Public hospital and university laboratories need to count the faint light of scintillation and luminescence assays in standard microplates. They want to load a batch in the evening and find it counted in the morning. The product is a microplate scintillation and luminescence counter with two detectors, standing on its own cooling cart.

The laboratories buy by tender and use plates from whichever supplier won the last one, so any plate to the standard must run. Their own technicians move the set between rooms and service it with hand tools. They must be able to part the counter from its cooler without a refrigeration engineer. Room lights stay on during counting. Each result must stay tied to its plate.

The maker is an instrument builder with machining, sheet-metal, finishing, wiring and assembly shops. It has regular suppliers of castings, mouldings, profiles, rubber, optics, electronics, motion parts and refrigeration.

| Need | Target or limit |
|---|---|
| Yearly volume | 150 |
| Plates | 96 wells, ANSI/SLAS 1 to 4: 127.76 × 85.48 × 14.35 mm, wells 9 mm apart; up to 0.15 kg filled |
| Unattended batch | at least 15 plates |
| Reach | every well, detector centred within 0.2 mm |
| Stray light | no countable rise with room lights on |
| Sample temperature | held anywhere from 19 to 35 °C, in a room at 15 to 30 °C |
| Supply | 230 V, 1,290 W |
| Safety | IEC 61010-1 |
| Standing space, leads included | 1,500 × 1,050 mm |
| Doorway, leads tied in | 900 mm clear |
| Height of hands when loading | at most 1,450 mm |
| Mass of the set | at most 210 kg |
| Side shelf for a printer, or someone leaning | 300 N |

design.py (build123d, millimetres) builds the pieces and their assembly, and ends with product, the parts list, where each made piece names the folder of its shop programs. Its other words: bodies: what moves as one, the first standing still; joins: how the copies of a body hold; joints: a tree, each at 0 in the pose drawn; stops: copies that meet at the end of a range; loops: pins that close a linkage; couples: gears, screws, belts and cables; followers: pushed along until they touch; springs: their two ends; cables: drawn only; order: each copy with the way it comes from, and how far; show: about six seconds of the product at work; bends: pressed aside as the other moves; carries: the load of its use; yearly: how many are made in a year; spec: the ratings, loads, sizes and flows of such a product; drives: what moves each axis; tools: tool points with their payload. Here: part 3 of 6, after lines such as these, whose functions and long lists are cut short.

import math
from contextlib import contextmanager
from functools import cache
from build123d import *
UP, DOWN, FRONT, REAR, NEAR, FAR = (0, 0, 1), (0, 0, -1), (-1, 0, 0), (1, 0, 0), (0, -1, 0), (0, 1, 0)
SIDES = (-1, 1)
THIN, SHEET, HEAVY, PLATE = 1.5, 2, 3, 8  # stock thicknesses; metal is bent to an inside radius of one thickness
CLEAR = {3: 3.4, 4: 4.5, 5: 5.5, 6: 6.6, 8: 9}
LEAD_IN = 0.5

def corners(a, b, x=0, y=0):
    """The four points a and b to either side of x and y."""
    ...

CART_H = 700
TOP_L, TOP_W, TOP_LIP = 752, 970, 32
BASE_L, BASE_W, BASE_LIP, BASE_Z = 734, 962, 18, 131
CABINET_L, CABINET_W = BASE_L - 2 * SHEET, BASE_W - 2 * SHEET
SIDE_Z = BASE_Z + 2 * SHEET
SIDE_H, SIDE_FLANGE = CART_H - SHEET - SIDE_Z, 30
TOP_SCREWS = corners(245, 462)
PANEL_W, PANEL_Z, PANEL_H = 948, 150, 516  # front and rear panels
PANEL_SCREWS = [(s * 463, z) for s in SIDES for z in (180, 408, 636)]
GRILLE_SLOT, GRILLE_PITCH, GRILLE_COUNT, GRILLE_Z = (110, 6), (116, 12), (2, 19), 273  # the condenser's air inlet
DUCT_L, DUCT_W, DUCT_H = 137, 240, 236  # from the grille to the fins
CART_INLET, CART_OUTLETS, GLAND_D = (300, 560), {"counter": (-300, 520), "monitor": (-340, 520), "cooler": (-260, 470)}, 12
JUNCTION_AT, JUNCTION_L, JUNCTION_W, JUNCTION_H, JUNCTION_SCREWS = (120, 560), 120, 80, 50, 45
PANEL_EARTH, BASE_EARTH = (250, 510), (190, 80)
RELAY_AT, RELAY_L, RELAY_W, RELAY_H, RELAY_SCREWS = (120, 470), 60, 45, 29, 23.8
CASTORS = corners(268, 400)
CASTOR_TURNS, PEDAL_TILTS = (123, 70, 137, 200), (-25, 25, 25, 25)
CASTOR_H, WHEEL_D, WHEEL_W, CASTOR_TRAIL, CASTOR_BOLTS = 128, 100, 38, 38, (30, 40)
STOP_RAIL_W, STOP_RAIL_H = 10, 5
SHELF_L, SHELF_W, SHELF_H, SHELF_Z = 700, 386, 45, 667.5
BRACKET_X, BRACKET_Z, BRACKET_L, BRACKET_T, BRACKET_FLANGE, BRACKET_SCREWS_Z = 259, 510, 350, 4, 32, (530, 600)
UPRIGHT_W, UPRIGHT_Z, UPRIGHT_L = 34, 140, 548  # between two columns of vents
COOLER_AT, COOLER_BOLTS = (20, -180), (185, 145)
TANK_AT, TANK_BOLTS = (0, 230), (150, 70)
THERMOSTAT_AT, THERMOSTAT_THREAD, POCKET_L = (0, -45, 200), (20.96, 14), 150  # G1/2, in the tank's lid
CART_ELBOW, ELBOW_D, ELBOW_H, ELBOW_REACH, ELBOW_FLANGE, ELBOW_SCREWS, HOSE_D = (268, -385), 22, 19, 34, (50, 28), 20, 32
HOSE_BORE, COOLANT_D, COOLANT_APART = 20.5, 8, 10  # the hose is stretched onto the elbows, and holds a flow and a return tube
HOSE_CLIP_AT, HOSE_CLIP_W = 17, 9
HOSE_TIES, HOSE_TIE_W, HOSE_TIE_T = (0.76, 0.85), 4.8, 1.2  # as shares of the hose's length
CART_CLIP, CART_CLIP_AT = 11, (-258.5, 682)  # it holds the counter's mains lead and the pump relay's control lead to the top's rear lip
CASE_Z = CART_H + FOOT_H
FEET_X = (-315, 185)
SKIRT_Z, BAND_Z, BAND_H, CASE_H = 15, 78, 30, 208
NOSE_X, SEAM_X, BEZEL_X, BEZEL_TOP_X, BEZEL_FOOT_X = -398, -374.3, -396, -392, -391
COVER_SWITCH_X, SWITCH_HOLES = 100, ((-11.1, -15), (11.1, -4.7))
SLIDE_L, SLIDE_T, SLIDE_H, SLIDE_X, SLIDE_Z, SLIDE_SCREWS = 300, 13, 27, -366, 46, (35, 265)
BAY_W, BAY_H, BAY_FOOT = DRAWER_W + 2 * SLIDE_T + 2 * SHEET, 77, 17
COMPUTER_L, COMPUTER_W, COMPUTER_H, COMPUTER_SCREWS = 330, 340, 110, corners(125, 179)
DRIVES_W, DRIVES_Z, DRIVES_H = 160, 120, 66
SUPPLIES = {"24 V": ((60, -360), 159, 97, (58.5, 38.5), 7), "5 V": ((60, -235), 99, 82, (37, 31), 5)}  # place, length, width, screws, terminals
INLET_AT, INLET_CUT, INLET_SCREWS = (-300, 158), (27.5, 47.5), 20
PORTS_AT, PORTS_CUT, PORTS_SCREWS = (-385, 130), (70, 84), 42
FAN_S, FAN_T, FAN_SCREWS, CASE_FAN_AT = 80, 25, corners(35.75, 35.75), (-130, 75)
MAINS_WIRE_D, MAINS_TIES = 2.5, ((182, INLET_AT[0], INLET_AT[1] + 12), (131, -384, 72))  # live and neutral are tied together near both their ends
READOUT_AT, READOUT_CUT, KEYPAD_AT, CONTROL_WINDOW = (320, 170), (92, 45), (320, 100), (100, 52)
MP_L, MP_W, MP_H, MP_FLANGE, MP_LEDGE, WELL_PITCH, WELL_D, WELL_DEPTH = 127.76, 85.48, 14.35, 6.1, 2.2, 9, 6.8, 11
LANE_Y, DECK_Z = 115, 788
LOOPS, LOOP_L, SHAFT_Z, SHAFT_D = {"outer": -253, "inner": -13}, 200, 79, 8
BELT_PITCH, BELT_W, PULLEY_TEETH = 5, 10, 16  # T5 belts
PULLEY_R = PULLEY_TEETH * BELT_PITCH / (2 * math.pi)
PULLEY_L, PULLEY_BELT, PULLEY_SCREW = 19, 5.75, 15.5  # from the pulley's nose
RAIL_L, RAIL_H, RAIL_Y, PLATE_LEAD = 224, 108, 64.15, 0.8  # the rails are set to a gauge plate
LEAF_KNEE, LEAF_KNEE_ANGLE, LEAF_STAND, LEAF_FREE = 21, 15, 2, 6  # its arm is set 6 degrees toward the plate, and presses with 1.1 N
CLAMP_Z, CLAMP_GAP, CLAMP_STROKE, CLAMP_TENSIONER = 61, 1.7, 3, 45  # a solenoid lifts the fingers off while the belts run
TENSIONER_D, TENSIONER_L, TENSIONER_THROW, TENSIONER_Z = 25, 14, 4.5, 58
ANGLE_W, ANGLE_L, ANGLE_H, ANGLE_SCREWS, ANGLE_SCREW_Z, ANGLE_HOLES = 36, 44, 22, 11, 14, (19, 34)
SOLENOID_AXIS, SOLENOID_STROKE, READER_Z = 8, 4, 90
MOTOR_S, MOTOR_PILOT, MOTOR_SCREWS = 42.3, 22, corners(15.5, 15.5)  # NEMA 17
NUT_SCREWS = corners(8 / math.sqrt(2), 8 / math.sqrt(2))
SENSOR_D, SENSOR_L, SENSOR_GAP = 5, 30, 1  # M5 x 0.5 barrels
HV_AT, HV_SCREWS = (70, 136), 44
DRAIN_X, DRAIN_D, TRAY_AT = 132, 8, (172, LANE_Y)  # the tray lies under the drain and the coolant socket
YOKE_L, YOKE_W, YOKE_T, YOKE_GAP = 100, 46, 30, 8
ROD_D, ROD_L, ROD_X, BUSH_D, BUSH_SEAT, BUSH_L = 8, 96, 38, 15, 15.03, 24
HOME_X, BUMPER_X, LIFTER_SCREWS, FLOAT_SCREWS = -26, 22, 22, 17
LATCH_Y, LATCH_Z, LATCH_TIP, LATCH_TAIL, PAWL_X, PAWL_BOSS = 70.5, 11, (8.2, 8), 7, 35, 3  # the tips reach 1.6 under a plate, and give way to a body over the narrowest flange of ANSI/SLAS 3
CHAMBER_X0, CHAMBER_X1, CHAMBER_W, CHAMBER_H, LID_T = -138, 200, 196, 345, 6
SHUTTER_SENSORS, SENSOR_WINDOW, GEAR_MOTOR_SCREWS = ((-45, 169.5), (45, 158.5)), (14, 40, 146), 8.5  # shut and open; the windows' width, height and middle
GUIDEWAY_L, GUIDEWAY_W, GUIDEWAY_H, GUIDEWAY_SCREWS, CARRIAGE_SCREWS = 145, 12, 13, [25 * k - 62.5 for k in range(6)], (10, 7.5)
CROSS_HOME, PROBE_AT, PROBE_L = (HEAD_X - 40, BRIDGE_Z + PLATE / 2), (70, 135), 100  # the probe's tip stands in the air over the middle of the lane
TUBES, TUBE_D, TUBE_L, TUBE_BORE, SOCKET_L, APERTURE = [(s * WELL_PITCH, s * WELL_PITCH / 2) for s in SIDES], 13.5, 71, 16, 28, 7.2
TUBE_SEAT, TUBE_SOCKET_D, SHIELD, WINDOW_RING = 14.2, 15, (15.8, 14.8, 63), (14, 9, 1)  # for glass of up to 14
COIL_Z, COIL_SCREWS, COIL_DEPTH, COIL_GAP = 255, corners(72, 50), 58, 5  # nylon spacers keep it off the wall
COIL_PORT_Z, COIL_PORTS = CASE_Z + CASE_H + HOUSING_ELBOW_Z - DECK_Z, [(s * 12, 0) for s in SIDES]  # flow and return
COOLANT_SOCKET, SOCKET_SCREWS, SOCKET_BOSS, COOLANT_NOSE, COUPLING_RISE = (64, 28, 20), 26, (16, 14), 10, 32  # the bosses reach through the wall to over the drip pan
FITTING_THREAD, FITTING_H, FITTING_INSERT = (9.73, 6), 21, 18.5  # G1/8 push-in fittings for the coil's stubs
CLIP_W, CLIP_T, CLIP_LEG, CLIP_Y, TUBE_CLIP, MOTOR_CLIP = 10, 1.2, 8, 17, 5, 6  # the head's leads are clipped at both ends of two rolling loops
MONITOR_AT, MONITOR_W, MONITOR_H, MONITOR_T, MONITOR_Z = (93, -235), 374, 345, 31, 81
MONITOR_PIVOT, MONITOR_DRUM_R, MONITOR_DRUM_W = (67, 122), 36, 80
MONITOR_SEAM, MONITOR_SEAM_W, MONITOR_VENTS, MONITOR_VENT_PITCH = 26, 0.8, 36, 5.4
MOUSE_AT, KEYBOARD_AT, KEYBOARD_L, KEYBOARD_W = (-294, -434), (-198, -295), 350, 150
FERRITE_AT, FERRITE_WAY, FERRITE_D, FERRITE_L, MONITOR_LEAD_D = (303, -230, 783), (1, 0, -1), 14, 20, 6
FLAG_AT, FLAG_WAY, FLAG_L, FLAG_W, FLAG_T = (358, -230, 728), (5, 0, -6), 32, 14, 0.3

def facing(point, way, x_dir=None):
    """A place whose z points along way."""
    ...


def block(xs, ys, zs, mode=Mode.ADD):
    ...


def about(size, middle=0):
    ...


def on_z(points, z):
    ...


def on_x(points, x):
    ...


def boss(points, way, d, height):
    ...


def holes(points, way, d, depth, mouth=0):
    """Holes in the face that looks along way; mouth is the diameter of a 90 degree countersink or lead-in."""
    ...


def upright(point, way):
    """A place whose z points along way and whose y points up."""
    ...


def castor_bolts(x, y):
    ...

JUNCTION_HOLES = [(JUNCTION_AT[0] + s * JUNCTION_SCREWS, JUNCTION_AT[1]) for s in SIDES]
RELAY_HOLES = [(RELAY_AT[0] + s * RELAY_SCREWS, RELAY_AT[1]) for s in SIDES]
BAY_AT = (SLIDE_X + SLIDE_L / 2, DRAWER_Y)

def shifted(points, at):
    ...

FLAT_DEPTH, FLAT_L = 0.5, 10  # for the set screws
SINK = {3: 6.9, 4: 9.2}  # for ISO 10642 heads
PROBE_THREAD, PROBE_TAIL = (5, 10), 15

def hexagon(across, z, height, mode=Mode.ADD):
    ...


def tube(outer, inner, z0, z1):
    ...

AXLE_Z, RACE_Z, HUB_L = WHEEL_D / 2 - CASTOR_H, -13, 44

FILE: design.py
@cache
def make_castor_wheel():
    with BuildPart() as wheel:
        with Locations(facing((-CASTOR_TRAIL, 0, AXLE_Z), FAR)):
            Cylinder(WHEEL_D / 2, WHEEL_W)
            fillet(wheel.edges().filter_by(GeomType.CIRCLE), 12)
            Cylinder(14, HUB_L)
            Cylinder(5.1, HUB_L, mode=Mode.SUBTRACT)
    return wheel.part


def pipe(points, d):
    with BuildPart() as run:
        with BuildLine() as path:
            FilletPolyline(*points, radius=12)
        with BuildSketch(Plane(path.line @ 0, z_dir=path.line % 0)):
            Circle(d / 2)
        sweep(path=path.line)
    return run.part


COOLER_PORTS = ((-215, 118, 140), (-215, -118, 80))  # suction and liquid


@cache
def make_condenser():  # tray, finned coil, shroud and fan; air comes in from the rear
    with BuildPart() as condenser:
        block(about(430), about(260), (18, 20))
        for s in SIDES:
            block(about(430), (s * 128, s * 130), (0, 20))
            block(about(430), (s * 128, s * 160), (0, SHEET))
        holes(on_z(corners(*COOLER_BOLTS), 0), DOWN, 8.5, SHEET)
        block((127, 207), about(240), (20, 260))
        with Locations((207, 0, 140)):
            with GridLocations(0, 12, 1, 19):
                Box(8, 5, 225, mode=Mode.SUBTRACT)
        boss([(127, 0, 140)], FRONT, 211, 28)
        holes([(99, 0, 140)], FRONT, 208, 28)
        boss([(127, 0, 140)], FRONT, 76, 70)
        with Locations(facing((113, 0, 140), FRONT)):
            with PolarLocations(68, 5):
                Box(62, 40, THIN, rotation=(32, 0, 0))
        add(pipe([(130, -112, 60), (100, -112, 60), (70, -118, 80), COOLER_PORTS[1]], 6.4))
    return condenser.part


@cache
def make_compressor():
    with BuildPart() as compressor:
        with BuildSketch(Plane((-45, 0, 36))):
            Ellipse(80, 100)
        extrude(amount=180)
        fillet(compressor.edges().filter_by(GeomType.ELLIPSE), 28)
        block(about(150, -45), about(190), (33, 37))
        boss(on_z(corners(62, 82, -45), 20), UP, 20, 14)
        block((-151, -111), about(62), about(56, 148))
        add(pipe([(-45, 80, 140), (-45, 118, 140), COOLER_PORTS[0]], 9.5))
        add(pipe([(-45, -80, 130), (-45, -110, 130), (127, -110, 130)], 6.4))
    return compressor.part


TANK_PORTS, PUMP_PORT, RETURN_PORT = ((-60, -95, 150), (-20, -95, 80)), (80, -55, 235), (40, -95, 170)


@cache
def make_coolant_tank():
    with BuildPart() as tank:
        block(about(260), about(170), (SHEET, 200))
        fillet(tank.edges().filter_by(Axis.Z), 15)
        block(about(330), about(170), (0, SHEET))
        holes(on_z(corners(*TANK_BOLTS), 0), DOWN, 8.5, SHEET)
        boss([(PUMP_PORT[0], 0, 200)], UP, 80, 130)
        boss([(-60, 0, 200)], UP, 50, 18)
        boss([PUMP_PORT], FAR, 18, 20)
        boss([*TANK_PORTS, RETURN_PORT], FAR, 12, 12)
        holes([THERMOSTAT_AT], UP, THERMOSTAT_THREAD[0], THERMOSTAT_THREAD[1] + 4)
        holes([THERMOSTAT_AT], UP, 12, POCKET_L + 10)
    return tank.part


THERMOSTAT_GLANDS = [(s * 16, 0, 71) for s in SIDES]  # to the compressor, and from the junction box


@cache
def make_tank_thermostat():  # its hexagon seats on z = 0, and its bulb lies in a pocket in the glycol
    with BuildPart() as thermostat:
        with BuildSketch(Plane.XY.offset(14)):
            RectangleRounded(70, 45, 5)
        extrude(amount=43)
        hexagon(27, 0, 8)
        boss([(0, 0, 0)], UP, 16, 14)
        boss([(0, 0, 0)], DOWN, *THERMOSTAT_THREAD)
        boss([(0, 0, 0)], DOWN, 8, POCKET_L)
        boss(THERMOSTAT_GLANDS, DOWN, 15, 14)
        boss([(0, 0, 35)], NEAR, 24, 28)  # the dial
    return thermostat.part


ELBOW_SOCKET = 21
TWIN = [(s * COOLANT_APART / 2, 0) for s in SIDES]  # flow and return


@cache
def make_elbow(rise, nose):  # its spigot points to -y
    with BuildPart() as elbow:
        with BuildSketch():
            RectangleRounded(*ELBOW_FLANGE, 5)
            with GridLocations(2 * ELBOW_SCREWS, 0, 2, 1):
                Circle(CLEAR[3] / 2, mode=Mode.SUBTRACT)
        extrude(amount=HEAVY)
        boss([(0, 0, 0)], UP, ELBOW_D + 2, rise + 13)
        fillet(elbow.edges().group_by(Axis.Z)[-1], 3)
        boss([(0, 0, 0)], DOWN, ELBOW_D, nose)
        chamfer(elbow.edges().group_by(Axis.Z)[0], 1)
        boss([(0, 0, rise)], NEAR, ELBOW_D, ELBOW_REACH)
        holes([(x, -ELBOW_REACH, rise) for x, _ in TWIN], NEAR, COOLANT_D, ELBOW_REACH + 5)
        holes(on_z(TWIN, -nose), DOWN, COOLANT_D, nose + rise)
    return elbow.part


@cache
def make_coolant_socket():  # both its valves shut when the coupling is pulled; its back lies on z = 0
    length, width, height = COOLANT_SOCKET
    with BuildPart() as socket:
        with BuildSketch():
            RectangleRounded(length, width, 5)
        extrude(amount=height)
        holes([(0, 0, height)], UP, ELBOW_D + 0.1, COOLANT_NOSE + 0.5, ELBOW_D + 2)
        boss(on_z(COIL_PORTS, 0), DOWN, *SOCKET_BOSS)
        holes(on_z(COIL_PORTS, -SOCKET_BOSS[1]), DOWN, FITTING_THREAD[0], FITTING_THREAD[1] + 2)
        holes(on_z(COIL_PORTS, -SOCKET_BOSS[1]), DOWN, COOLANT_D, SOCKET_BOSS[1] + 7)
        holes(on_z(TWIN, height), UP, COOLANT_D, height - 2)
        with BuildSketch(Plane.XY.offset(2)):  # from each port to its valve
            for (x, _), (port, _) in zip(TWIN, COIL_PORTS):
                SlotCenterPoint(((x + port) / 2, 0), (port, 0), COOLANT_D - 2)
        extrude(amount=5, mode=Mode.SUBTRACT)
        holes([(s * ELBOW_SCREWS, 0, height) for s in SIDES], UP, 3, 9)
        holes([(s * SOCKET_SCREWS, 0, 0) for s in SIDES], DOWN, 3, 10)
    return socket.part


@cache
def make_push_in_fitting():  # its hexagon seats on z = 0; collet and O-ring close on the tube
    with BuildPart() as fitting:
        boss([(0, 0, 0)], UP, 13.8, FITTING_H - 2.5)
        chamfer(fitting.edges().group_by(Axis.Z)[-1], 0.6)
        hexagon(14, 0, 5)
        boss([(0, 0, 0)], DOWN, *FITTING_THREAD)
        boss([(0, 0, 0)], UP, 9.9, FITTING_H)
        boss([(0, 0, FITTING_H)], DOWN, 12, 1.4)  # the release collar
        holes([(0, 0, FITTING_H)], UP, COOLANT_D, FITTING_INSERT, COOLANT_D + 2 * LEAD_IN)
        holes([(0, 0, FITTING_H)], UP, COOLANT_D - 2, FITTING_H + FITTING_THREAD[1])
    return fitting.part


COOLANT_SOCKET_AT = Pos(0, LANE_Y, DECK_Z) * upright((CHAMBER_X1, 0, COIL_PORT_Z), REAR)
HOUSING_ELBOW = COOLANT_SOCKET_AT * Pos(0, 0, COOLANT_SOCKET[2])
CART_ELBOW_AT = Location((*CART_ELBOW, CART_H), (0, 0, 180))
SPIGOTS = (HOUSING_ELBOW * Pos(0, 0, COUPLING_RISE), CART_ELBOW_AT * Pos(0, 0, ELBOW_H))
HOSE_RUN = ((258, 112, 925), (283, 45, 835), (298, -80, 778), (297, -200, 745), (274, -295, 722))


def hose_line():
    ends = [[(at * Pos(0, -y, 0)).position for y in (15, ELBOW_REACH + 4)] for at in SPIGOTS]
    return Edge.make_spline([*ends[0], *map(Vector, HOSE_RUN), *ends[1][::-1]], tangents=[ends[0][1] - ends[0][0], ends[1][0] - ends[1][1]])


@cache
def make_hose():
    path = hose_line()
    with BuildPart() as hose:
        with BuildSketch(Plane(path @ 0, z_dir=path % 0)):
            Circle(HOSE_D / 2)
            Circle(HOSE_BORE / 2, mode=Mode.SUBTRACT)
        sweep(path=path)
    return hose.part


@cache
def make_hose_clip():  # its screw lies toward +x
    r = HOSE_D / 2
    with BuildPart() as clip:
        tube(HOSE_D + 0.8, HOSE_D - 0.6, 0, HOSE_CLIP_W)
        block((r, r + 7), about(12), (0, HOSE_CLIP_W))
        boss([(r + 3.5, 0, HOSE_CLIP_W / 2)], FAR, 7, 11)
    return clip.part


@cache
def make_hose_tie():  # its head lies toward +x
    r = HOSE_D / 2
    with BuildPart() as tie:
        tube(HOSE_D + 2 * HOSE_TIE_T, HOSE_D - 0.4, *about(HOSE_TIE_W))
        block((r + 0.5, r + 5.5), about(7), about(7))
    return tie.part


@cache
def make_mains_tie():  # round two wires that lie side by side along x
    with BuildPart() as tie:
        with BuildSketch():
            SlotCenterToCenter(MAINS_WIRE_D, MAINS_WIRE_D + 2)
            SlotCenterToCenter(MAINS_WIRE_D, MAINS_WIRE_D, mode=Mode.SUBTRACT)
        extrude(amount=1.25, both=True)
        block(about(4.4), (MAINS_WIRE_D / 2 + 0.5, MAINS_WIRE_D / 2 + 3.6), about(4.5))
        block(about(2.4), (MAINS_WIRE_D / 2 + 1, MAINS_WIRE_D / 2 + 3.6), about(2.7), Mode.SUBTRACT)  # the head's slot and pawl
    return tie.part


@cache
def make_ferrite():
    with BuildPart() as ferrite:
        Cylinder(FERRITE_D / 2, FERRITE_L)
        fillet(ferrite.edges().filter_by(GeomType.CIRCLE), 2.5)
        Hole(MONITOR_LEAD_D / 2)
    return ferrite.part


@cache
def make_lead_flag():  # wrapped round the lead; its flag stands toward +x
    with BuildPart() as flag:
        Cylinder(MONITOR_LEAD_D / 2 + FLAG_T, FLAG_L)
        block((0, FLAG_W), about(2 * FLAG_T), about(FLAG_L))
        Hole(MONITOR_LEAD_D / 2)
    return flag.part


DRAIN_SPIGOT = (0, -90, CHAMBER_X1 - PLATE - COIL_GAP - DRAIN_X)


@cache
def make_drip_tray():
    with BuildPart() as dish:
        with BuildSketch():
            RectangleRounded(110, 80, 8)
        extrude(amount=15)
        offset(amount=-THIN, openings=dish.faces().sort_by(Axis.Z)[-1])
    return dish.part


@cache
def make_coil():  # its back lies on z = 0
    with BuildPart() as coil:
        block(about(160), about(120), (0, SHEET))
        block(about(124), about(120), (0, COIL_DEPTH))
        with Locations((0, 0, COIL_DEPTH / 2)):
            with GridLocations(8, 0, 14, 1):
                Box(4, 120, COIL_DEPTH - 22, mode=Mode.SUBTRACT)
        holes([(0, 0, COIL_DEPTH)], UP, 76, 12)
        block(about(168), (-78, -66), (-4, COIL_DEPTH + 10))  # drip pan, under fins, flanges and back
        block(about(164), (-76, -66), (-3, COIL_DEPTH + 8), Mode.SUBTRACT)
        block(about(124), (-77, -58), (0, SHEET))
        block(about(100), (-76, -70), (0, SHEET), Mode.SUBTRACT)
        boss([DRAIN_SPIGOT], FAR, DRAIN_D - 2, 13)
        holes([DRAIN_SPIGOT], NEAR, DRAIN_D - 4, 15)
        stubs, tip = shifted(COIL_PORTS, (0, COIL_PORT_Z - COIL_Z)), SOCKET_BOSS[1] - PLATE - COIL_GAP + FITTING_H - FITTING_INSERT
        for x, y in stubs:  # a header each for flow and return, with a stub that goes to the bottom of its fitting
            block(about(16, x), (58, y + 8), (COIL_DEPTH - 20, COIL_DEPTH))
        boss(on_z(stubs, tip), UP, COOLANT_D, COIL_DEPTH - 10 - tip)
        holes(on_z(stubs, tip), DOWN, COOLANT_D - 2, COIL_DEPTH - 10 - tip)
        holes(on_z(COIL_SCREWS, 0), DOWN, CLEAR[4], SHEET)
        holes(on_z(FAN_SCREWS, COIL_DEPTH), UP, 4, 8)
    return coil.part

# ---- Bought units: drives and guides
SCREW_MOTOR_L, DRIVE_MOTOR_L, NUT_FLANGE, LIFT_SCREW_L, HEAD_SCREW_L, CROSS_SCREW_L = 40, 48, 3.5, 80, 45, 150


@cache
def make_stepper(length):  # a NEMA 17 case; its flange lies on z = 0, and its leads plug in at +x
    with BuildPart() as motor:
        block(about(MOTOR_S), about(MOTOR_S), (-length, 0))
        chamfer(motor.edges().filter_by(Axis.Z), 4.5)
        boss([(0, 0, 0)], UP, MOTOR_PILOT, 2)
        holes([(0, 0, 2)], UP, 8.2, 9)
        holes(on_z(MOTOR_SCREWS, 0), UP, 3, 4.5)
        block((0, MOTOR_S / 2 + 5), about(16), (2 - length, 10 - length))
    return motor.part


@cache
def make_lead_screw(length):
    with BuildPart() as screw:
        boss([(0, 0, -6.8)], UP, 8, length + 6.8)
        chamfer(screw.edges().group_by(Axis.Z)[-1], 0.8)
    return screw.part


@cache
def make_lead_nut():  # its flange seats on z = 0
    with BuildPart() as nut:
        boss([(0, 0, 0)], UP, 22, NUT_FLANGE)
        tube(10.2, 8.1, -10, NUT_FLANGE + 1.5)
        holes(on_z(NUT_SCREWS, 0), DOWN, 3.5, NUT_FLANGE)
    return nut.part


@cache
def make_motor_shaft(d, inside, length):  # with a flat toward +y
    with BuildPart() as shaft:
        boss([(0, 0, -inside)], UP, d, inside + length)
        block(about(d), (d / 2 - FLAT_DEPTH, d), (3.5, length), Mode.SUBTRACT)
    return shaft.part


GEAR_MOTOR_D, GEAR_MOTOR_L = 25, 56


@cache
def make_gear_motor():
    with BuildPart() as motor:
        boss([(0, 0, 0)], DOWN, GEAR_MOTOR_D, 25)
        boss([(0, 0, 0)], DOWN, GEAR_MOTOR_D - 0.6, GEAR_MOTOR_L)
        boss([(0, 0, 0)], UP, 7, 2.5)
        holes([(0, 0, 2.5)], UP, 4.1, 8.7)
        holes([(s * GEAR_MOTOR_SCREWS, 0, 0) for s in SIDES], UP, 3, 5)
    return motor.part


COUPLING_Y, COUPLING_L, COUPLING_SCREWS = 123, 25, (6, 19)


@cache
def make_coupling():
    with BuildPart() as coupling:
        tube(19, 5.02, 0, COUPLING_L)
        holes([(0, 0, 0)], DOWN, SHAFT_D + 0.02, COUPLING_L / 2)
        holes([(9.5, 0, z) for z in COUPLING_SCREWS], REAR, 4, 9.5)
    return coupling.part


@cache
def make_pulley():  # its nose lies on z = 0, and its set screw looks along x
    tip, hub = PULLEY_R - 0.42, PULLEY_BELT + BELT_W / 2 + 0.25
    with BuildPart() as pulley:
        with BuildSketch(Plane.XY.offset(0.5)):
            Circle(tip)
            with PolarLocations(0, PULLEY_TEETH):
                Polygon((tip - 1.95, -0.9), (tip + 0.1, -1.75), (tip + 0.1, 1.75), (tip - 1.95, 0.9), align=None, mode=Mode.SUBTRACT)
        extrude(amount=hub - 0.5)
        boss([(0, 0, 0)], UP, 10.5, 1)
        boss([(0, 0, hub)], UP, 26, 1)
        boss([(0, 0, hub)], UP, 18, PULLEY_L - hub)
        holes([(0, 0, 0)], DOWN, SHAFT_D + 0.02, PULLEY_L)
        holes([(9, 0, PULLEY_SCREW)], REAR, 4, 9)
    return pulley.part


@cache
def make_belt(span):
    land, tooth = PULLEY_R - 0.4, ((-1.325, 0.1), (-0.888, -1.2), (0.888, -1.2), (1.325, 0.1))
    teeth = [Location((k * BELT_PITCH - span / 2, 0)) for k in range(round(span / BELT_PITCH))]
    teeth += [Location((span / 2, 0, 0), (0, 0, -360 / PULLEY_TEETH * k)) for k in range(PULLEY_TEETH // 2)]
    with BuildPart() as belt:
        with BuildSketch():
            SlotCenterToCenter(span, 2 * PULLEY_R + 1)
            SlotCenterToCenter(span, 2 * land, mode=Mode.SUBTRACT)
            with Locations(*[Rot(0, 0, half) * at * Pos(0, land) for half in (0, 180) for at in teeth]):
                Polygon(*tooth, align=None)
        extrude(amount=BELT_W / 2, both=True)
    return belt.part


GUIDEWAY_T, GUIDEWAY_SEAT = 8, 3.5


@cache
def make_guideway():  # miniature profile rail 12, along y
    with BuildPart() as rail:
        block(about(GUIDEWAY_W), about(GUIDEWAY_L), (0, GUIDEWAY_T))
        for s in SIDES:
            block((s * 5, s * 7), about(GUIDEWAY_L), (5, 6.5), Mode.SUBTRACT)
        holes([(0, y, GUIDEWAY_T) for y in GUIDEWAY_SCREWS], UP, 3.5, GUIDEWAY_T)
        holes([(0, y, GUIDEWAY_T) for y in GUIDEWAY_SCREWS], UP, 6, GUIDEWAY_T - GUIDEWAY_SEAT)
    return rail.part


@cache
def make_carriage():
    with BuildPart() as carriage:
        block(about(27), about(34.7), (3, GUIDEWAY_H))
        block(about(GUIDEWAY_W + 0.1), about(35), (0, GUIDEWAY_T + 0.05), Mode.SUBTRACT)
        for s in SIDES:
            block((s * 5.05, s * 7), about(34.7), (5.05, 6.45))
        holes(on_z(corners(*CARRIAGE_SCREWS), GUIDEWAY_H), UP, 3, 3.5)
    return carriage.part


@cache
def make_slide_rail():  # its back lies on z = 0
    with BuildPart() as rail:
        block((0, SLIDE_L), about(SLIDE_H), (0, SLIDE_T - 1))
        block((0, SLIDE_L), about(SLIDE_H - 5), (5.5, SLIDE_T - 3), Mode.SUBTRACT)
        block((0, SLIDE_L), about(SLIDE_H - 10), (5.5, SLIDE_T), Mode.SUBTRACT)
        holes([(x, 0, 0) for x in SLIDE_SCREWS], DOWN, 4, 5.5)
    return rail.part


@cache
def make_slide_runner():
    with BuildPart() as runner:
        block((0, SLIDE_L), about(SLIDE_H - 5.1), (5.55, SLIDE_T - 3.05))
        block((0, SLIDE_L), about(SLIDE_H - 10.1), (5.55, SLIDE_T))
        holes([(x, 0, SLIDE_T) for x in SLIDE_SCREWS], UP, 4, 6)
    return runner.part


UNIT_Y0, UNIT_Y1 = 11.5, 41.5  # solenoid and reader, from the rail's outer face


@cache
def make_solenoid():
    with BuildPart() as solenoid:
        block(about(16), (UNIT_Y0, UNIT_Y1), (0, 15))
        block(about(16), (UNIT_Y0 + 1.5, UNIT_Y1 - 1.5), (4.5, 15), Mode.SUBTRACT)
        boss([(0, UNIT_Y0, SOLENOID_AXIS)], FAR, 13, UNIT_Y1 - UNIT_Y0)
        holes([(0, UNIT_Y1, SOLENOID_AXIS)], FAR, 5.1, UNIT_Y1 - UNIT_Y0)
        holes([(0, y, 0) for y in ANGLE_HOLES], DOWN, 3, 4)
    return solenoid.part


PUSHER_GAP = 0.2
LATCH_ROD, CLAMP_ROD = LATCH_Y + 1.5 + PUSHER_GAP - RAIL_Y - PLATE, CLAMP_GAP - LEAF_STAND - PLATE  # where the push rods end


@cache
def make_plunger(tip):
    with BuildPart() as plunger:
        boss([(0, tip, SOLENOID_AXIS)], FAR, 5, UNIT_Y1 + SOLENOID_STROKE - tip)
        boss([(0, UNIT_Y1 + SOLENOID_STROKE, SOLENOID_AXIS)], FAR, 9, 1.5)
    return plunger.part


# ---- Bought units: electrics
@cache
def make_reader():  # its beam stands still, and the belts draw the label through it
    with BuildPart() as reader:
        block(about(30), (UNIT_Y0, UNIT_Y1), (0, 17))
        fillet(reader.edges().filter_by(Axis.Z), 2)
        block(about(12), (UNIT_Y0, UNIT_Y0 + 1), (7, 15), Mode.SUBTRACT)
        holes([(0, y, 0) for y in ANGLE_HOLES], DOWN, 3, 4)
    return reader.part


@cache
def make_barrel(length):  # a sensor; its face lies on z = 0
    with BuildPart() as barrel:
        boss([(0, 0, 0)], UP, SENSOR_D, length)
    return barrel.part


@cache
def make_probe():  # its hexagon seats on z = 0
    with BuildPart() as probe:
        hexagon(8, 0, 5)
        boss([(0, 0, 0)], UP, 5, PROBE_TAIL)
        boss([(0, 0, 0)], DOWN, *PROBE_THREAD)
        boss([(0, 0, 0)], DOWN, 3, PROBE_L)
        fillet(probe.edges().group_by(Axis.Z)[0], 1)
    return probe.part


@cache
def make_tube():
    with BuildPart() as multiplier:
        boss([(0, 0, 0)], UP, TUBE_D, TUBE_L)
        fillet(multiplier.edges().group_by(Axis.Z)[0], 0.5)
        boss([(0, 0, TUBE_L)], UP, TUBE_SOCKET_D, SOCKET_L)
    return multiplier.part


@cache
def make_fan():
    with BuildPart() as fan:
        with BuildSketch(Plane.XY, Plane.XY.offset(FAN_T - 4)):
            RectangleRounded(FAN_S, FAN_S, 3.5)
        extrude(amount=4)
        tube(FAN_S - 0.4, 76.4, 0, FAN_T)
        boss(on_z(FAN_SCREWS, 0), UP, 8, FAN_T)
        holes(on_z(FAN_SCREWS, 0), DOWN, 4.3, FAN_T)
        boss([(0, 0, 0)], UP, 35, FAN_T - 0.5)
        block(about(78), about(4), (0, 3))
        block(about(4), about(78), (0, 3))
        with Locations((0, 0, 14)):
            with PolarLocations(26, 7):
                Box(20, 20, 1, rotation=(40, 0, 0))
    return fan.part


SUPPLY_H, SUPPLY_STEP, TERMINAL_PITCH, TERMINAL_Z = 30, 17, 9.5, 19.5


def terminal(rail, k):
    """Where the k-th screw terminal of a supply lies on it."""
    _, length, _, _, count = SUPPLIES[rail]
    return (length - SUPPLY_STEP) / 2, (k - (count - 1) / 2) * TERMINAL_PITCH, TERMINAL_Z


@cache
def make_supply(rail):
    _, length, width, screws, count = SUPPLIES[rail]
    with BuildPart() as supply:
        block((-length / 2, length / 2 - SUPPLY_STEP), about(width), (0, SUPPLY_H))
        block(about(length), about(width), (0, 4))
        block((0, length / 2 - 2), about(count * TERMINAL_PITCH), (0, TERMINAL_Z - 2.5))
        boss([terminal(rail, k) for k in range(count)], DOWN, 6.5, 3)
        with Locations((-SUPPLY_STEP / 2, 0, SUPPLY_H)):
            with GridLocations(10, 0, round(length / 14), 1):
                Box(4, width - 20, 2, mode=Mode.SUBTRACT)
        holes(on_z(corners(*screws), 0), DOWN, 3, 3.5)
    return supply.part


@cache
def make_high_voltage():
    with BuildPart() as module:
        block(about(2 * HV_SCREWS + 12), about(40), (0, SHEET))
        block(about(2 * HV_SCREWS - 14), about(40), (0, 24))
        holes([(s * HV_SCREWS, 0, 0) for s in SIDES], DOWN, CLEAR[4], SHEET)
    return module.part


INLET_FLANGE, INLET_DEPTH = 3, 24


@cache
def make_inlet():  # IEC 60320 C14 with fuse drawer and rocker
    with BuildPart() as inlet:
        with BuildSketch():
            RectangleRounded(31, 51.5, 2)
            SlotOverall(2 * INLET_SCREWS + 10, 10)
        extrude(amount=INLET_FLANGE)
        with BuildSketch():
            RectangleRounded(INLET_CUT[0] - 0.4, INLET_CUT[1] - 0.4, 2.3)
        extrude(amount=-INLET_DEPTH)
        with BuildSketch(Plane.XY.offset(INLET_FLANGE)):
            Polygon((-12.3, -21.8), (12.3, -21.8), (12.3, -10.2), (7.3, -5.2), (-7.3, -5.2), (-12.3, -10.2), align=None)
        extrude(amount=-16.5, mode=Mode.SUBTRACT)
        with Locations((-7, -15.5, -6), (7, -15.5, -6), (0, -11.5, -6)):
            Box(2, 4, 15)
        block(about(24), about(7), (INLET_FLANGE, INLET_FLANGE + 1))
        with Locations(Location((0, 14, INLET_FLANGE), (0, 9, 0))):
            Box(17.6, 12.6, 5)
        holes([(s * INLET_SCREWS, 0, INLET_FLANGE) for s in SIDES], UP, CLEAR[3], INLET_FLANGE, SINK[3])
    return inlet.part


@cache
def make_junction_box():  # its back lies on z = 0
    with BuildPart() as box:
        with BuildSketch():
            RectangleRounded(JUNCTION_L, JUNCTION_W, 6)
        extrude(amount=JUNCTION_H)
        boss([(0, -20, JUNCTION_H)], UP, 9, 6)  # the breaker's button
        holes([(s * JUNCTION_SCREWS, 0, 0) for s in SIDES], DOWN, 4, 8)
    return box.part


@cache
def make_pump_relay():  # its base lies on z = 0
    with BuildPart() as relay:
        with BuildSketch():
            RectangleRounded(RELAY_L, RELAY_W, 2)
        extrude(amount=RELAY_H)
        for s in SIDES:
            block((s * (RELAY_SCREWS - 6), s * RELAY_L), about(12), (HEAVY, RELAY_H), Mode.SUBTRACT)
        holes([(s * RELAY_SCREWS, 0, 0) for s in SIDES], DOWN, CLEAR[4], HEAVY)
    return relay.part


PLUG_X, PLUG_TOP = 14, 10  # where its lead leaves


@cache
def make_mains_plug():  # IEC 60320 C13, angled upward, in the inlet's coordinates
    with BuildPart() as plug:
        with BuildSketch(Plane.XY.offset(INLET_FLANGE + 1.5)):
            Polygon((-12.3, -21.8), (12.3, -21.8), (12.3, -10.2), (7.3, -5.2), (-7.3, -5.2), (-12.3, -10.2), align=None)
        extrude(amount=-17.5)
        with Locations((-7, -15.5, -6), (7, -15.5, -6), (0, -11.5, -6)):
            Box(1.96, 4, 15, mode=Mode.SUBTRACT)  # its contacts spring onto the pins
        block(about(26), (-23, -4), (INLET_FLANGE + 1.5, PLUG_X + 8))
        boss([(0, -4, PLUG_X)], FAR, 11, PLUG_TOP + 4)
    return plug.part


PORT_SOCKETS = {"monitor": (-16, 30, 17), "serial": (16, 30, 17), "printer": (0, 8, 39), "keyboard": (-16, -14, 11), "mouse": (16, -14, 11), "cooler": (0, -32, 11)}  # place and width


@cache
def make_port_panel():
    with BuildPart() as panel:
        with BuildSketch():
            RectangleRounded(2 * PORTS_SCREWS + 10, PORTS_CUT[1] + 8, 3)
        extrude(amount=THIN)
        block(about(PORTS_CUT[0] - 6), about(PORTS_CUT[1] - 6), (-12, 0))
        for x, y, width in PORT_SOCKETS.values():
            block(about(width, x), about(9, y), (0, 7))
        holes([(s * PORTS_SCREWS, 0, 0) for s in SIDES], DOWN, CLEAR[3], THIN)
    return panel.part


RING_T, RING_LEAD = 0.8, (17, 0, 2.2)  # where its lead leaves


@cache
def make_ring_terminal():
    with BuildPart() as ring:
        boss([(0, 0, 0)], UP, 8.5, RING_T)
        block((0, 8), about(4), (0, RING_T))
        boss([RING_LEAD], FRONT, 4.4, 10)
        holes([(0, 0, 0)], DOWN, 4.3, RING_T)
    return ring.part


SWITCH_T, SWITCH_DROP = 10.3, 6


@cache
def make_cover_switch():  # size V3, with its lever pressed down to y = SWITCH_DROP
    middle = (SWITCH_HOLES[0][1] + SWITCH_HOLES[1][1]) / 2
    with BuildPart() as switch:
        block(about(27.8), about(15.9, middle), (0, SWITCH_T))
        fillet(switch.edges().filter_by(Axis.Z), 1)
        with BuildSketch(Plane.XY.offset(3)):
            Polygon((-10, -3), (-9, -3), (20, SWITCH_DROP - 0.6), (20, SWITCH_DROP), (-10, -1.8), align=None)
        extrude(amount=4.3)
        for y in (-5, 1):
            block((-21.9, -13), about(0.5, middle + y), about(4.8, SWITCH_T / 2))
        holes(on_z(SWITCH_HOLES, 0), DOWN, 3.1, SWITCH_T)
    return switch.part


COMPUTER_X = 15  # its middle, from the bay's


@cache
def make_computer():
    nose, low = BEZEL_X + 1.5 - BAY_AT[0], DRIVES_Z - SHEET - BAY_H
    with BuildPart() as computer:
        block(about(COMPUTER_L, COMPUTER_X), about(COMPUTER_W), (0, COMPUTER_H))
        fillet(computer.edges().filter_by(Axis.X).group_by(Axis.Z)[-1], 3)
        block(about(280), about(COMPUTER_W + 32), (0, SHEET))
        holes(on_z(COMPUTER_SCREWS, 0), DOWN, CLEAR[4], SHEET)
        block((nose, 0), about(DRIVES_W), (low, low + DRIVES_H))
        block((nose, nose + 1), about(130), (low + 14, low + 29), Mode.SUBTRACT)  # CD tray
        block((nose, nose + 8), about(92), (low + 50, low + 54), Mode.SUBTRACT)  # floppy slot
        holes([(COMPUTER_X + COMPUTER_L / 2, 110, COMPUTER_H / 2)], REAR, 76, 3)
    return computer.part


READOUT_DEPTH = 80


@cache
def make_readout():
    with BuildPart() as readout:
        block(about(96), about(48), (0, 8))
        fillet(readout.edges().filter_by(Axis.Z), 2)
        block(about(70), (-4, 18), (7.4, 8), Mode.SUBTRACT)
        boss([(x, -14, 8) for x in (-27, -9, 9, 27)], UP, 7, 0.6)
        block(about(READOUT_CUT[0] - 0.6), about(READOUT_CUT[1] - 0.6), (-READOUT_DEPTH, 0))
        edge = READOUT_CUT[0] / 2
        with BuildSketch(Plane.XZ) as catches:  # spring arms that snap in behind the panel
            Polygon((edge - 1, -SHEET - 0.1), (edge + 0.6, -SHEET - 0.1), (edge - 0.3, -8), (edge - 1, -8), align=None)
            mirror(about=Plane.YZ)
        extrude(catches.sketch, amount=6, both=True)
        for s in SIDES:
            block((s * (edge - 1.5), s * (edge - 3.5)), about(14), (-22, 0), Mode.SUBTRACT)
            block((s * (edge - 3.5), s * edge), about(14), (-SHEET, 0), Mode.SUBTRACT)
            for k in SIDES:
                block((s * (edge - 3.5), s * edge), (k * 6, k * 7), (-22, 0), Mode.SUBTRACT)
    return readout.part


@cache
def make_keypad():  # the loader's keys
    with BuildPart() as keypad:
        with BuildSketch():
            RectangleRounded(96, 48, 3)
        extrude(amount=1)
        boss([(x, 0, 1) for x in (-28, 0, 28)], UP, 16, 0.6)
        block(about(18), about(5), (-6, 0))
    return keypad.part


# ---- Monitor, mouse, keyboard, plates and what came with them
@cache
def make_monitor():  # the bezel's face lies on x = 0
    top, back = MONITOR_Z + MONITOR_H, 57
    with BuildPart() as monitor:
        with BuildSketch(Plane.XZ):
            Polygon((0, MONITOR_Z), (8, MONITOR_Z), (MONITOR_T, MONITOR_Z + 26), (MONITOR_T, top), (0, top), align=None)
        extrude(amount=MONITOR_W / 2, both=True)
        fillet(monitor.edges(), 3)
        with BuildSketch(Plane.YZ.offset(MONITOR_SEAM)):  # between the bezel and the back shell
            with Locations((0, MONITOR_Z + MONITOR_H / 2)):
                Rectangle(MONITOR_W + 2, MONITOR_H + 2)
                RectangleRounded(MONITOR_W - 2 * MONITOR_SEAM_W, MONITOR_H - 2 * MONITOR_SEAM_W, 2, mode=Mode.SUBTRACT)
        extrude(amount=MONITOR_SEAM_W, mode=Mode.SUBTRACT)
        block((0, 3), about(338), (top - 290, top - 19), Mode.SUBTRACT)
        boss([(0, y, MONITOR_Z + 26) for y in (-40, -20, 0, 20, 40)], FRONT, 8, 1)
        with BuildSketch(Plane.XZ):
            Polygon((20, MONITOR_Z + 62), (back, MONITOR_Z + 74), (back, top - 67), (20, top - 57), align=None)
        extrude(amount=160, both=True)
        vents = [Location((44, s * 160, MONITOR_Z + 78 + MONITOR_VENT_PITCH * k), (0, -25, 0)) for s in SIDES for k in range(MONITOR_VENTS)]
        with Locations(*vents):
            Box(22, 8, 2.6, mode=Mode.SUBTRACT)
        block((20, MONITOR_PIVOT[0]), about(MONITOR_DRUM_W - 20), (MONITOR_PIVOT[1] - 8, MONITOR_Z + 80))
        with Locations(facing((MONITOR_PIVOT[0], 0, MONITOR_PIVOT[1]), FAR)):
            Cylinder(MONITOR_DRUM_R + 0.3, MONITOR_DRUM_W + 0.6, mode=Mode.SUBTRACT)
    return monitor.part


@cache
def make_monitor_stand():
    x, z = MONITOR_PIVOT
    half = MONITOR_DRUM_W / 2 - 4
    with BuildPart() as arm:
        with BuildSketch(Plane.XZ):
            Polygon((92, 10), (138, 10), (138, 21), (x + 20, z - 25), (x, z), (x - 26, z - 24), (x - 29, z - 34), align=None)
        extrude(amount=half, both=True)
        fillet(arm.edges().filter_by(Plane.XZ).filter_by_position(Axis.Z, 11, z - 25), 3)
        for s in SIDES:  # the seam of its front cover
            with BuildSketch(Plane.XZ.offset(s * half)):
                Polygon((99, 10), (100, 10), (x - 21, z - 34), (x - 22, z - 34), align=None)
            extrude(amount=MONITOR_SEAM_W, both=True, mode=Mode.SUBTRACT)
    with BuildPart() as stand:
        with BuildSketch(Plane.XZ):
            Polygon((-27, 0), (140, 0), (140, 10), (130, 24), (-27, 7), align=None)
        extrude(amount=110, both=True)
        fillet(stand.edges().filter_by(Plane.XZ).group_by(Axis.Y)[0].filter_by_position(Axis.Z, 1, 30) + stand.edges().filter_by(Plane.XZ).group_by(Axis.Y)[-1].filter_by_position(Axis.Z, 1, 30), 3)
        for s in SIDES:  # the foot's top shell overhangs its sole
            with BuildSketch(Plane.XZ.offset(s * 110)):
                Polygon((35, 4), (134, 4), (126, 15), align=None)
            extrude(amount=2, both=True, mode=Mode.SUBTRACT)
        add(arm.part)
        boss([(x, -MONITOR_DRUM_W / 2, z)], FAR, 2 * MONITOR_DRUM_R, MONITOR_DRUM_W)
        for s in SIDES:
            holes([(x, s * MONITOR_DRUM_W / 2, z)], (0, s, 0), 2 * MONITOR_DRUM_R - 7, 1)
    return stand.part


MOUSE_ROWS = ((-54, 26, 15), (-47, 46, 26), (-34, 57, 34), (-14, 61, 38), (8, 58, 35), (30, 56, 28), (46, 52, 21), (53, 42, 17))  # place, width, height
MOUSE_SEAM, MOUSE_SEAM_W = ((-56, 10), (-38, 21), (-22, 23), (-3, 18), (16, 11), (32, 14), (40, 19)), 0.8  # between its shell and its base


def mouse_body(inset):
    with BuildPart() as body:
        for x, width, height in MOUSE_ROWS:
            w, h = width - 2 * inset, height - inset
            with BuildSketch(Plane.YZ.offset(x - math.copysign(inset, x))):
                with BuildLine():
                    Spline((-0.46 * w, 0), (-0.5 * w, 0.4 * h), (-0.36 * w, 0.85 * h), (0, h), (0.36 * w, 0.85 * h), (0.5 * w, 0.4 * h), (0.46 * w, 0))
                    Line((0.46 * w, 0), (-0.46 * w, 0))
                make_face()
        loft()
    return body.part


@cache
def make_mouse():  # its lead leaves at +x
    with BuildPart() as mouse:
        add(mouse_body(0))
        with BuildSketch(Plane.XZ):
            with BuildLine():
                lower = Spline(*MOUSE_SEAM)
                upper = Spline(*[(x, z + MOUSE_SEAM_W) for x, z in MOUSE_SEAM])
                for end in (0, 1):
                    Line(lower @ end, upper @ end)
            make_face()
        extrude(amount=40, both=True, mode=Mode.SUBTRACT)
        add(mouse_body(1))
        block((8, 60), about(0.8), (16, 40), Mode.SUBTRACT)  # between the buttons
        block(about(0.8, 8), about(70), (22, 40), Mode.SUBTRACT)
        boss([(45, 0, 10)], REAR, 7, 17)
    return mouse.part


KEY_PITCH = 19


@cache
def make_keyboard():
    keys = [(x, y) for x in range(18) for y in range(6) if x != 14 or y == 5]
    with BuildPart() as keyboard:
        with BuildSketch(Plane.YZ):
            Polygon((-KEYBOARD_W / 2, 0), (KEYBOARD_W / 2, 0), (KEYBOARD_W / 2, 16), (-KEYBOARD_W / 2, 10), align=None)
        extrude(amount=KEYBOARD_L / 2, both=True)
        fillet(keyboard.edges().filter_by(Axis.Z), 6)
        with Locations(*[((x - 8.5) * KEY_PITCH, (y - 2.7) * KEY_PITCH, 13 + 0.7 * y) for x, y in keys]):
            Box(KEY_PITCH - 3, KEY_PITCH - 3, 9)
    return keyboard.part


@cache
def make_microplate():
    with BuildPart() as plate:
        with BuildSketch():
            RectangleRounded(MP_W, MP_L, 3.18)
        extrude(amount=MP_FLANGE)
        with BuildSketch():
            RectangleRounded(MP_W - 2 * MP_LEDGE, MP_L - 2 * MP_LEDGE, 2)
        extrude(amount=MP_H)
        with Locations((0, 0, MP_H)):
            with GridLocations(WELL_PITCH, WELL_PITCH, 8, 12):
                Hole(WELL_D / 2, WELL_DEPTH)
    return plate.part


@cache
def make_pack(length, width, height, radius):
    """A wallet that lies on z = 0."""
    with BuildPart() as pack:
        block(about(length), about(width), (0, height))
        fillet(pack.edges().filter_by(Axis.Y), radius)
    return pack.part


@cache
def make_book(length, width, height, board):
    """It lies on z = 0 with its spine at +y; its boards overhang the leaves."""
    with BuildPart() as book:
        block(about(length), about(width), (0, height))
        block(about(length), (-width / 2, width / 2 - board), (board, height - board), Mode.SUBTRACT)
        block(about(length - 4), (2 - width / 2, width / 2 - board), (board, height - board))
    return book.part


@cache
def make_standards_carton():
    with BuildPart() as carton:
        block(about(76), about(48), (0, 22))
        with Locations(Location((0, 0, 24), (0, 8, 0))):
            Box(80, 50, 20)
    return carton.part


@cache
def make_software_box():
    with BuildPart() as box:
        with BuildSketch(Plane.XZ):
            Polygon((-22, 0), (22, 0), (22, 113), (-22, 83), align=None)
        extrude(amount=52, both=True)
        block(about(41), about(101), (THIN, 120), Mode.SUBTRACT)
        block(about(36), about(96), (THIN, 108))
    return box.part


# ---- Placing: each call puts copies in their places and adds its step to the order of assembly.
# Set screws, and all screws on the deck, the cassettes and the cover switch, go in with thread-locker.
places, fasteners, bodies, joins, order = {}, {}, {"frame": []}, [], []
joints, stops, couples, followers, loops, springs, bends, drives = [], [], [], [], [], [], [], []
bench = {"frame": Pos(), "body": "frame", "steps": order}
CASE, DECK, LID = Pos(0, 0, CASE_Z), Pos(0, LANE_Y, DECK_Z), Pos(0, 0, CASE_Z + CASE_H)
SCREW_STANDARDS = {"Cap": "ISO4762", "Button": "ISO7380", "Black": "ISO7380", "Countersunk": "ISO10642", "Set": "ISO4026"}


def point(at):
    return [round(v, 4) for v in (bench["frame"] * Pos(*at)).position]


def heading(way):
    return [round(a - b, 4) for a, b in zip(point(way), point((0, 0, 0)))]


@contextmanager
def working(**changes):
    before = dict(bench)
    bench.update(changes)
    yield
    bench.update(before)


def step(copies, way=UP, travel=40, path=None, **how):
    if path:
        how["path"] = [heading(move) for move in path]
    elif bench["steps"] and "in_place" not in how:
        how.update({"from": heading(way), "travel": travel})
    bench["steps"].append({"put": copies, **how})
    return copies


@contextmanager
def aside(group, way=UP, travel=60, path=None, **changes):
    """What is put inside is built on the bench, and then goes in as one."""
    steps = []
    with working(steps=steps, **changes):
        yield
    order.append({"group": group, "steps": steps})
    step([f"@{group}"], way, travel, path)


def place(piece, spots, body=None):
    first = len(places.setdefault(piece, []))
    places[piece] += [bench["frame"] * (at if isinstance(at, Location) else Pos(*at)) for at in spots]
    copies = [f"{piece}-{k + 1}" for k in range(first, len(places[piece]))]
    bodies.setdefault(body or bench["body"], []).extend(copies)
    return copies


def put(piece, spots, way=UP, travel=40, body=None, **how):
    return step(place(piece, spots, body), way, travel, **how)


def pushed_in(piece, points, way, travel, x_dir=None, **how):
    """Round pieces that look along way and come from there."""
    return put(piece, [facing(p, way, x_dir) for p in points], way, travel, **how)


def screws(head, m, length, points, way, **how):
    piece = f"{head} screw M{m}x{length}"
    fasteners[piece] = {"bought": f"{SCREW_STANDARDS[head]} M{m}x{length}", "finish": "blackened steel" if head in ("Black", "Set") else "stainless steel"}
    return pushed_in(piece, points, way, length + 3, **how)


def join(kind, copies, others):
    joins.extend([copy, other, kind] for copy in copies for other in others)


def clinch(m, points, way, sheet):
    """Self-clinching nuts, whose bodies stand on the face of sheet that looks along way."""
    join("press", pushed_in(f"Clinch nut M{m}", points, way, 6), sheet)


def earth_stud(at, t):
    """A screw through t of sheet, with a ring terminal on a patch of its inner face that is kept bare."""
    with working(frame=bench["frame"] * at):
        screws("Button", 4, 10, [(0, 0, -t)], DOWN)
        put("Ring terminal", [(0, 0, 0)], UP, 10)
        put("Lock nut M4", [(0, 0, RING_T)], UP, 10)


def joint(name, kind, on, at, axis, **more):
    joints.append({"name": name, "type": kind, "on": on, "moves": name, "at": point(at), "axis": heading(axis), **more})


def stop(name, at, a, b):
    stops.append({"joint": name, "at": at, "between": [a[0], b[0]]})


def sensor(piece, tip, way, seat, x_dir=None):
    """A barrel that looks against way, screwed in and locked by a nut that lies seat behind its face."""
    pushed_in(piece, [tip], way, seat + 4)
    pushed_in("Sensor nut", [Vector(tip) + Vector(way) * seat], way, SENSOR_L, x_dir)


def inlet(piece, x, y, z):
    put(piece, [upright((x, y, z), REAR)], REAR, INLET_DEPTH + 5)
    screws("Countersunk", 3, 8, [(x + INLET_FLANGE, y + s * INLET_SCREWS, z) for s in SIDES], REAR)


def elbow(piece, at):
    with working(frame=at):
        fitting = put(piece, [(0, 0, 0)], UP, ELBOW_SOCKET + 5)
        screws("Button", 3, 8, [(s * ELBOW_SCREWS, 0, HEAVY) for s in SIDES], UP)
    return fitting


def lead_clip(d, at, way, legs):
    """A P-clip on the face that looks along way; its legs point from the leads to its screw at."""
    put(f"Lead clip {d}", [facing(Vector(at) - Vector(legs) * (d / 2 + CLIP_LEG), way, legs)], way, 10)
    screws("Button", 4, 8, [Vector(at) + Vector(way) * 2 * CLIP_T], way)


def tensioner(at):
    with working(frame=bench["frame"] * at):
        put("Belt tensioner", [(0, -TENSIONER_THROW, 0)], UP, 10)
        screws("Button", 4, 20, [(0, 0, TENSIONER_L)], UP)


# ---- Cart
PANEL_X = CABINET_L / 2 + THIN


def build_rear_panel():
    inner, (y, z) = PANEL_X - THIN, CART_INLET
    with aside("rear panel", REAR, DUCT_L + 10):
        panel = put("Cart rear", [(PANEL_X, 0, PANEL_Z)])
        clinch(3, [(inner, y + s * INLET_SCREWS, z) for s in SIDES], FRONT, panel)
        for turn in (0, 180):
            join("weld", put("Air duct", [Location((inner, COOLER_AT[1], GRILLE_Z), (turn, 0, 0))], FRONT, 30), panel)
        inlet("Cart inlet", PANEL_X, y, z)
        put("Junction box", [upright((inner, *JUNCTION_AT), FRONT)], FRONT, 10)
        screws("Button", 4, 8, on_x(JUNCTION_HOLES, PANEL_X), REAR)
        put("Pump relay", [upright((inner, *RELAY_AT), FRONT)], FRONT, 10)
        screws("Button", 4, 10, on_x(RELAY_HOLES, PANEL_X), REAR)
        pushed_in("Lock nut M4", on_x(RELAY_HOLES, inner - HEAVY), FRONT, 10)
        pushed_in("Cable gland", on_x(CART_OUTLETS.values(), PANEL_X), REAR, 12)
        pushed_in("Gland nut", on_x(CART_OUTLETS.values(), inner), FRONT, 10)
        earth_stud(facing((inner, *PANEL_EARTH), FRONT, FAR), THIN)


def build_cart():
    base = put("Cart base", [(0, 0, BASE_Z)])
    join("weld", put("Castor channel", [(x, 0, BASE_Z) for x, _ in CASTORS[::2]], DOWN, 20), base)
    for s in SIDES:
        with aside(f"cart side {s:+}", UP, 30, frame=Location((0, s * CABINET_W / 2, SIDE_Z), (0, 0, 90 + 90 * s))):
            side = put("Cart side", [(0, 0, 0)])
            clinch(5, [(x, CABINET_W / 2 - y, SIDE_H - SHEET) for x, y in TOP_SCREWS if y > 0], DOWN, side)
            for k in SIDES:
                clinch(4, [(k * (CABINET_L / 2 - SHEET), CABINET_W / 2 - y, z - SIDE_Z) for y, z in PANEL_SCREWS if y > 0], (-k, 0, 0), side)
                with aside(f"upright {s:+} {k:+}", FAR, 35):
                    channel = put("Side upright", [(k * BRACKET_X, SHEET, UPRIGHT_Z - SIDE_Z)])
                    clinch(6, [(k * BRACKET_X, 2 * SHEET, z - SIDE_Z) for z in BRACKET_SCREWS_Z], FAR, channel)
                join("weld", channel, side)
        join("weld", side, base)
    floor = BASE_Z + SHEET
    for k, ((x, y), turn, tilt) in enumerate(zip(CASTORS, CASTOR_TURNS, PEDAL_TILTS), 1):
        at = Location((x, y, CASTOR_H), (0, 0, turn))
        fork = place("Castor fork", [at], f"castor {k}") + place("Castor pedal", [at * Location((-CASTOR_TRAIL, 0, AXLE_Z), (0, tilt, 0))], f"castor {k}")
        step(place("Castor plate", [at.position]) + fork + place("Castor wheel", [at], f"wheel {k}"), DOWN, 30)
        pushed_in("Bolt M8x20", on_z(castor_bolts(x, y), floor), UP, 24)
        for s in SIDES:
            pushed_in("Lock nut M8", [(a, b, CASTOR_H - HEAVY) for a, b in castor_bolts(x, y) if (b - y) * s > 0], DOWN, 0, path=[(0, 0, -12.3), (0, s * 90, 0)])
        with working(frame=at):
            joint(f"castor {k}", "hinge", "frame", (0, 0, RACE_Z), UP)
            joint(f"wheel {k}", "hinge", f"castor {k}", (-CASTOR_TRAIL, 0, AXLE_Z), FAR)
    step(place("Condenser", [(*COOLER_AT, floor)]) + place("Compressor", [(*COOLER_AT, floor)]), UP, SIDE_H + 20)
    put("Coolant tank", [(*TANK_AT, floor)], UP, SIDE_H + 20)
    put("Tank thermostat", [Vector(*TANK_AT, floor) + Vector(THERMOSTAT_AT)], UP, POCKET_L + 10)
    bolts = corners(*COOLER_BOLTS, *COOLER_AT) + corners(*TANK_BOLTS, *TANK_AT)
    pushed_in("Bolt M8x16", on_z(bolts, floor + SHEET), UP, 20)
    pushed_in("Lock nut M8", on_z(bolts, BASE_Z), DOWN, 16)
    earth_stud(Pos(*BASE_EARTH, floor), SHEET)
    put("Cart front", [Location((-PANEL_X, 0, PANEL_Z), (0, 0, 180))], FRONT, 40)
    build_rear_panel()
    for s in SIDES:
        screws("Button", 4, 6, on_x(PANEL_SCREWS, s * PANEL_X), (s, 0, 0))
    with aside("shelf", NEAR, 30):
        shelf = put("Shelf", [(0, -(CABINET_W + SHELF_W + 1) / 2, SHELF_Z)])
        join("weld", put("Shelf bracket", [(s * BRACKET_X, -CABINET_W / 2, BRACKET_Z) for s in SIDES], DOWN, 50), shelf)
    screws("Button", 6, 12, [(s * BRACKET_X, -CABINET_W / 2 - BRACKET_T, z) for s in SIDES for z in BRACKET_SCREWS_Z], NEAR)
    with aside("cart top", UP, 45):
        top = put("Cart top", [(0, 0, CART_H)])
        clinch(3, [(CART_ELBOW[0] + s * ELBOW_SCREWS, CART_ELBOW[1], CART_H - SHEET) for s in SIDES], DOWN, top)
        clinch(4, [(TOP_L / 2 - SHEET, *CART_CLIP_AT)], FRONT, top)
        join("weld", put("Top stiffener", [(x, 0, CART_H - SHEET) for x in FEET_X], DOWN, 40), top)
        join("weld", put("Stop rail", [((TOP_L - STOP_RAIL_W) / 2 - 2 * SHEET, 0, CART_H + STOP_RAIL_H / 2)], UP, 10), top)
    screws("Button", 5, 10, on_z(TOP_SCREWS, CART_H), UP)
    lead_clip(CART_CLIP, (TOP_L / 2, *CART_CLIP_AT), REAR, FAR)
    return top


# ---- Lifts and head
def screw_motor(name, on, piece, flange_z):
    """A stepper whose shaft is the screw of the slide name; its plate lies above flange_z. The head's has its plug toward the front."""
    motor, screw = place(f"{piece} motor", [Location((0, 0, flange_z), (0, 0, 180 if piece == "Head" else 0))]), place(f"{piece} screw", [(0, 0, flange_z)], f"{name} screw")
    step(motor + screw, DOWN, {"Lift": LIFT_SCREW_L, "Head": HEAD_SCREW_L, "Cross": CROSS_SCREW_L}[piece] + 5)
    screws("Cap", 3, 12, on_z(MOTOR_SCREWS, flange_z + PLATE), UP)
    joint(f"{name} screw", "hinge", on, (0, 0, 0), UP)
    return motor, screw


def screw_drive(name, motor, screw, nut, lead, newtons, speed):
    couples.append({"follows": f"{name} screw", "drive": name, "ratio": -360 / lead, "between": screw + nut, "unit": True})
    drives.append({"joint": name, "by": motor + screw, "rated": newtons, "peak": 2 * newtons, "speed": speed, "brake": False})


def lead_nut(piece, at, way):
    nut = pushed_in(f"{piece} nut", [at], way, 15, REAR)
    with working(frame=bench["frame"] * facing(at, way, REAR)):
        screws("Cap", 3, 10, on_z(NUT_SCREWS, NUT_FLANGE), UP)
    return nut


@contextmanager
def lift(name, piece, plate, at, stroke):
    """A yoke on two rods that stand in the plate's face at; what is put inside rides on the yoke."""
    on = bench["body"]
    with working(frame=at):
        rods = put("Guide rod", [(s * ROD_X, 0, -PLATE) for s in SIDES], UP, 12)
        join("press", rods, plate)
        sensor("Home sensor", (HOME_X, 0, YOKE_GAP - SENSOR_GAP), DOWN, YOKE_GAP - SENSOR_GAP + PLATE, FAR)
        motor, screw = screw_motor(name, on, piece, -PLATE)
        bumper = put("Bumper", [facing((BUMPER_X, 0, 0), DOWN)], UP, 10)
        join("glue", bumper, plate)
        with aside(name, UP, ROD_L, body=name):
            yoke = put("Yoke", [(0, 0, YOKE_GAP)])
            join("glue", put("Ball bush", [(s * ROD_X, 0, YOKE_GAP) for s in SIDES], DOWN, BUSH_L + 3), yoke)  # with retaining compound
            nut = lead_nut(piece, (0, 0, YOKE_GAP), DOWN)
            yield yoke
        collars = put("Stop collar", [(s * ROD_X, 0, YOKE_GAP + YOKE_T + stroke) for s in SIDES], UP, 40)
        joins.extend([collar, rod, "clamp"] for collar, rod in zip(collars, rods))
        joint(name, "slide", on, (0, 0, YOKE_GAP), UP, range=[0, stroke])
    stop(name, 0, yoke, bumper)
    stop(name, stroke, yoke, collars)
    screw_drive(name, motor, screw, nut, 2, 100, 20)
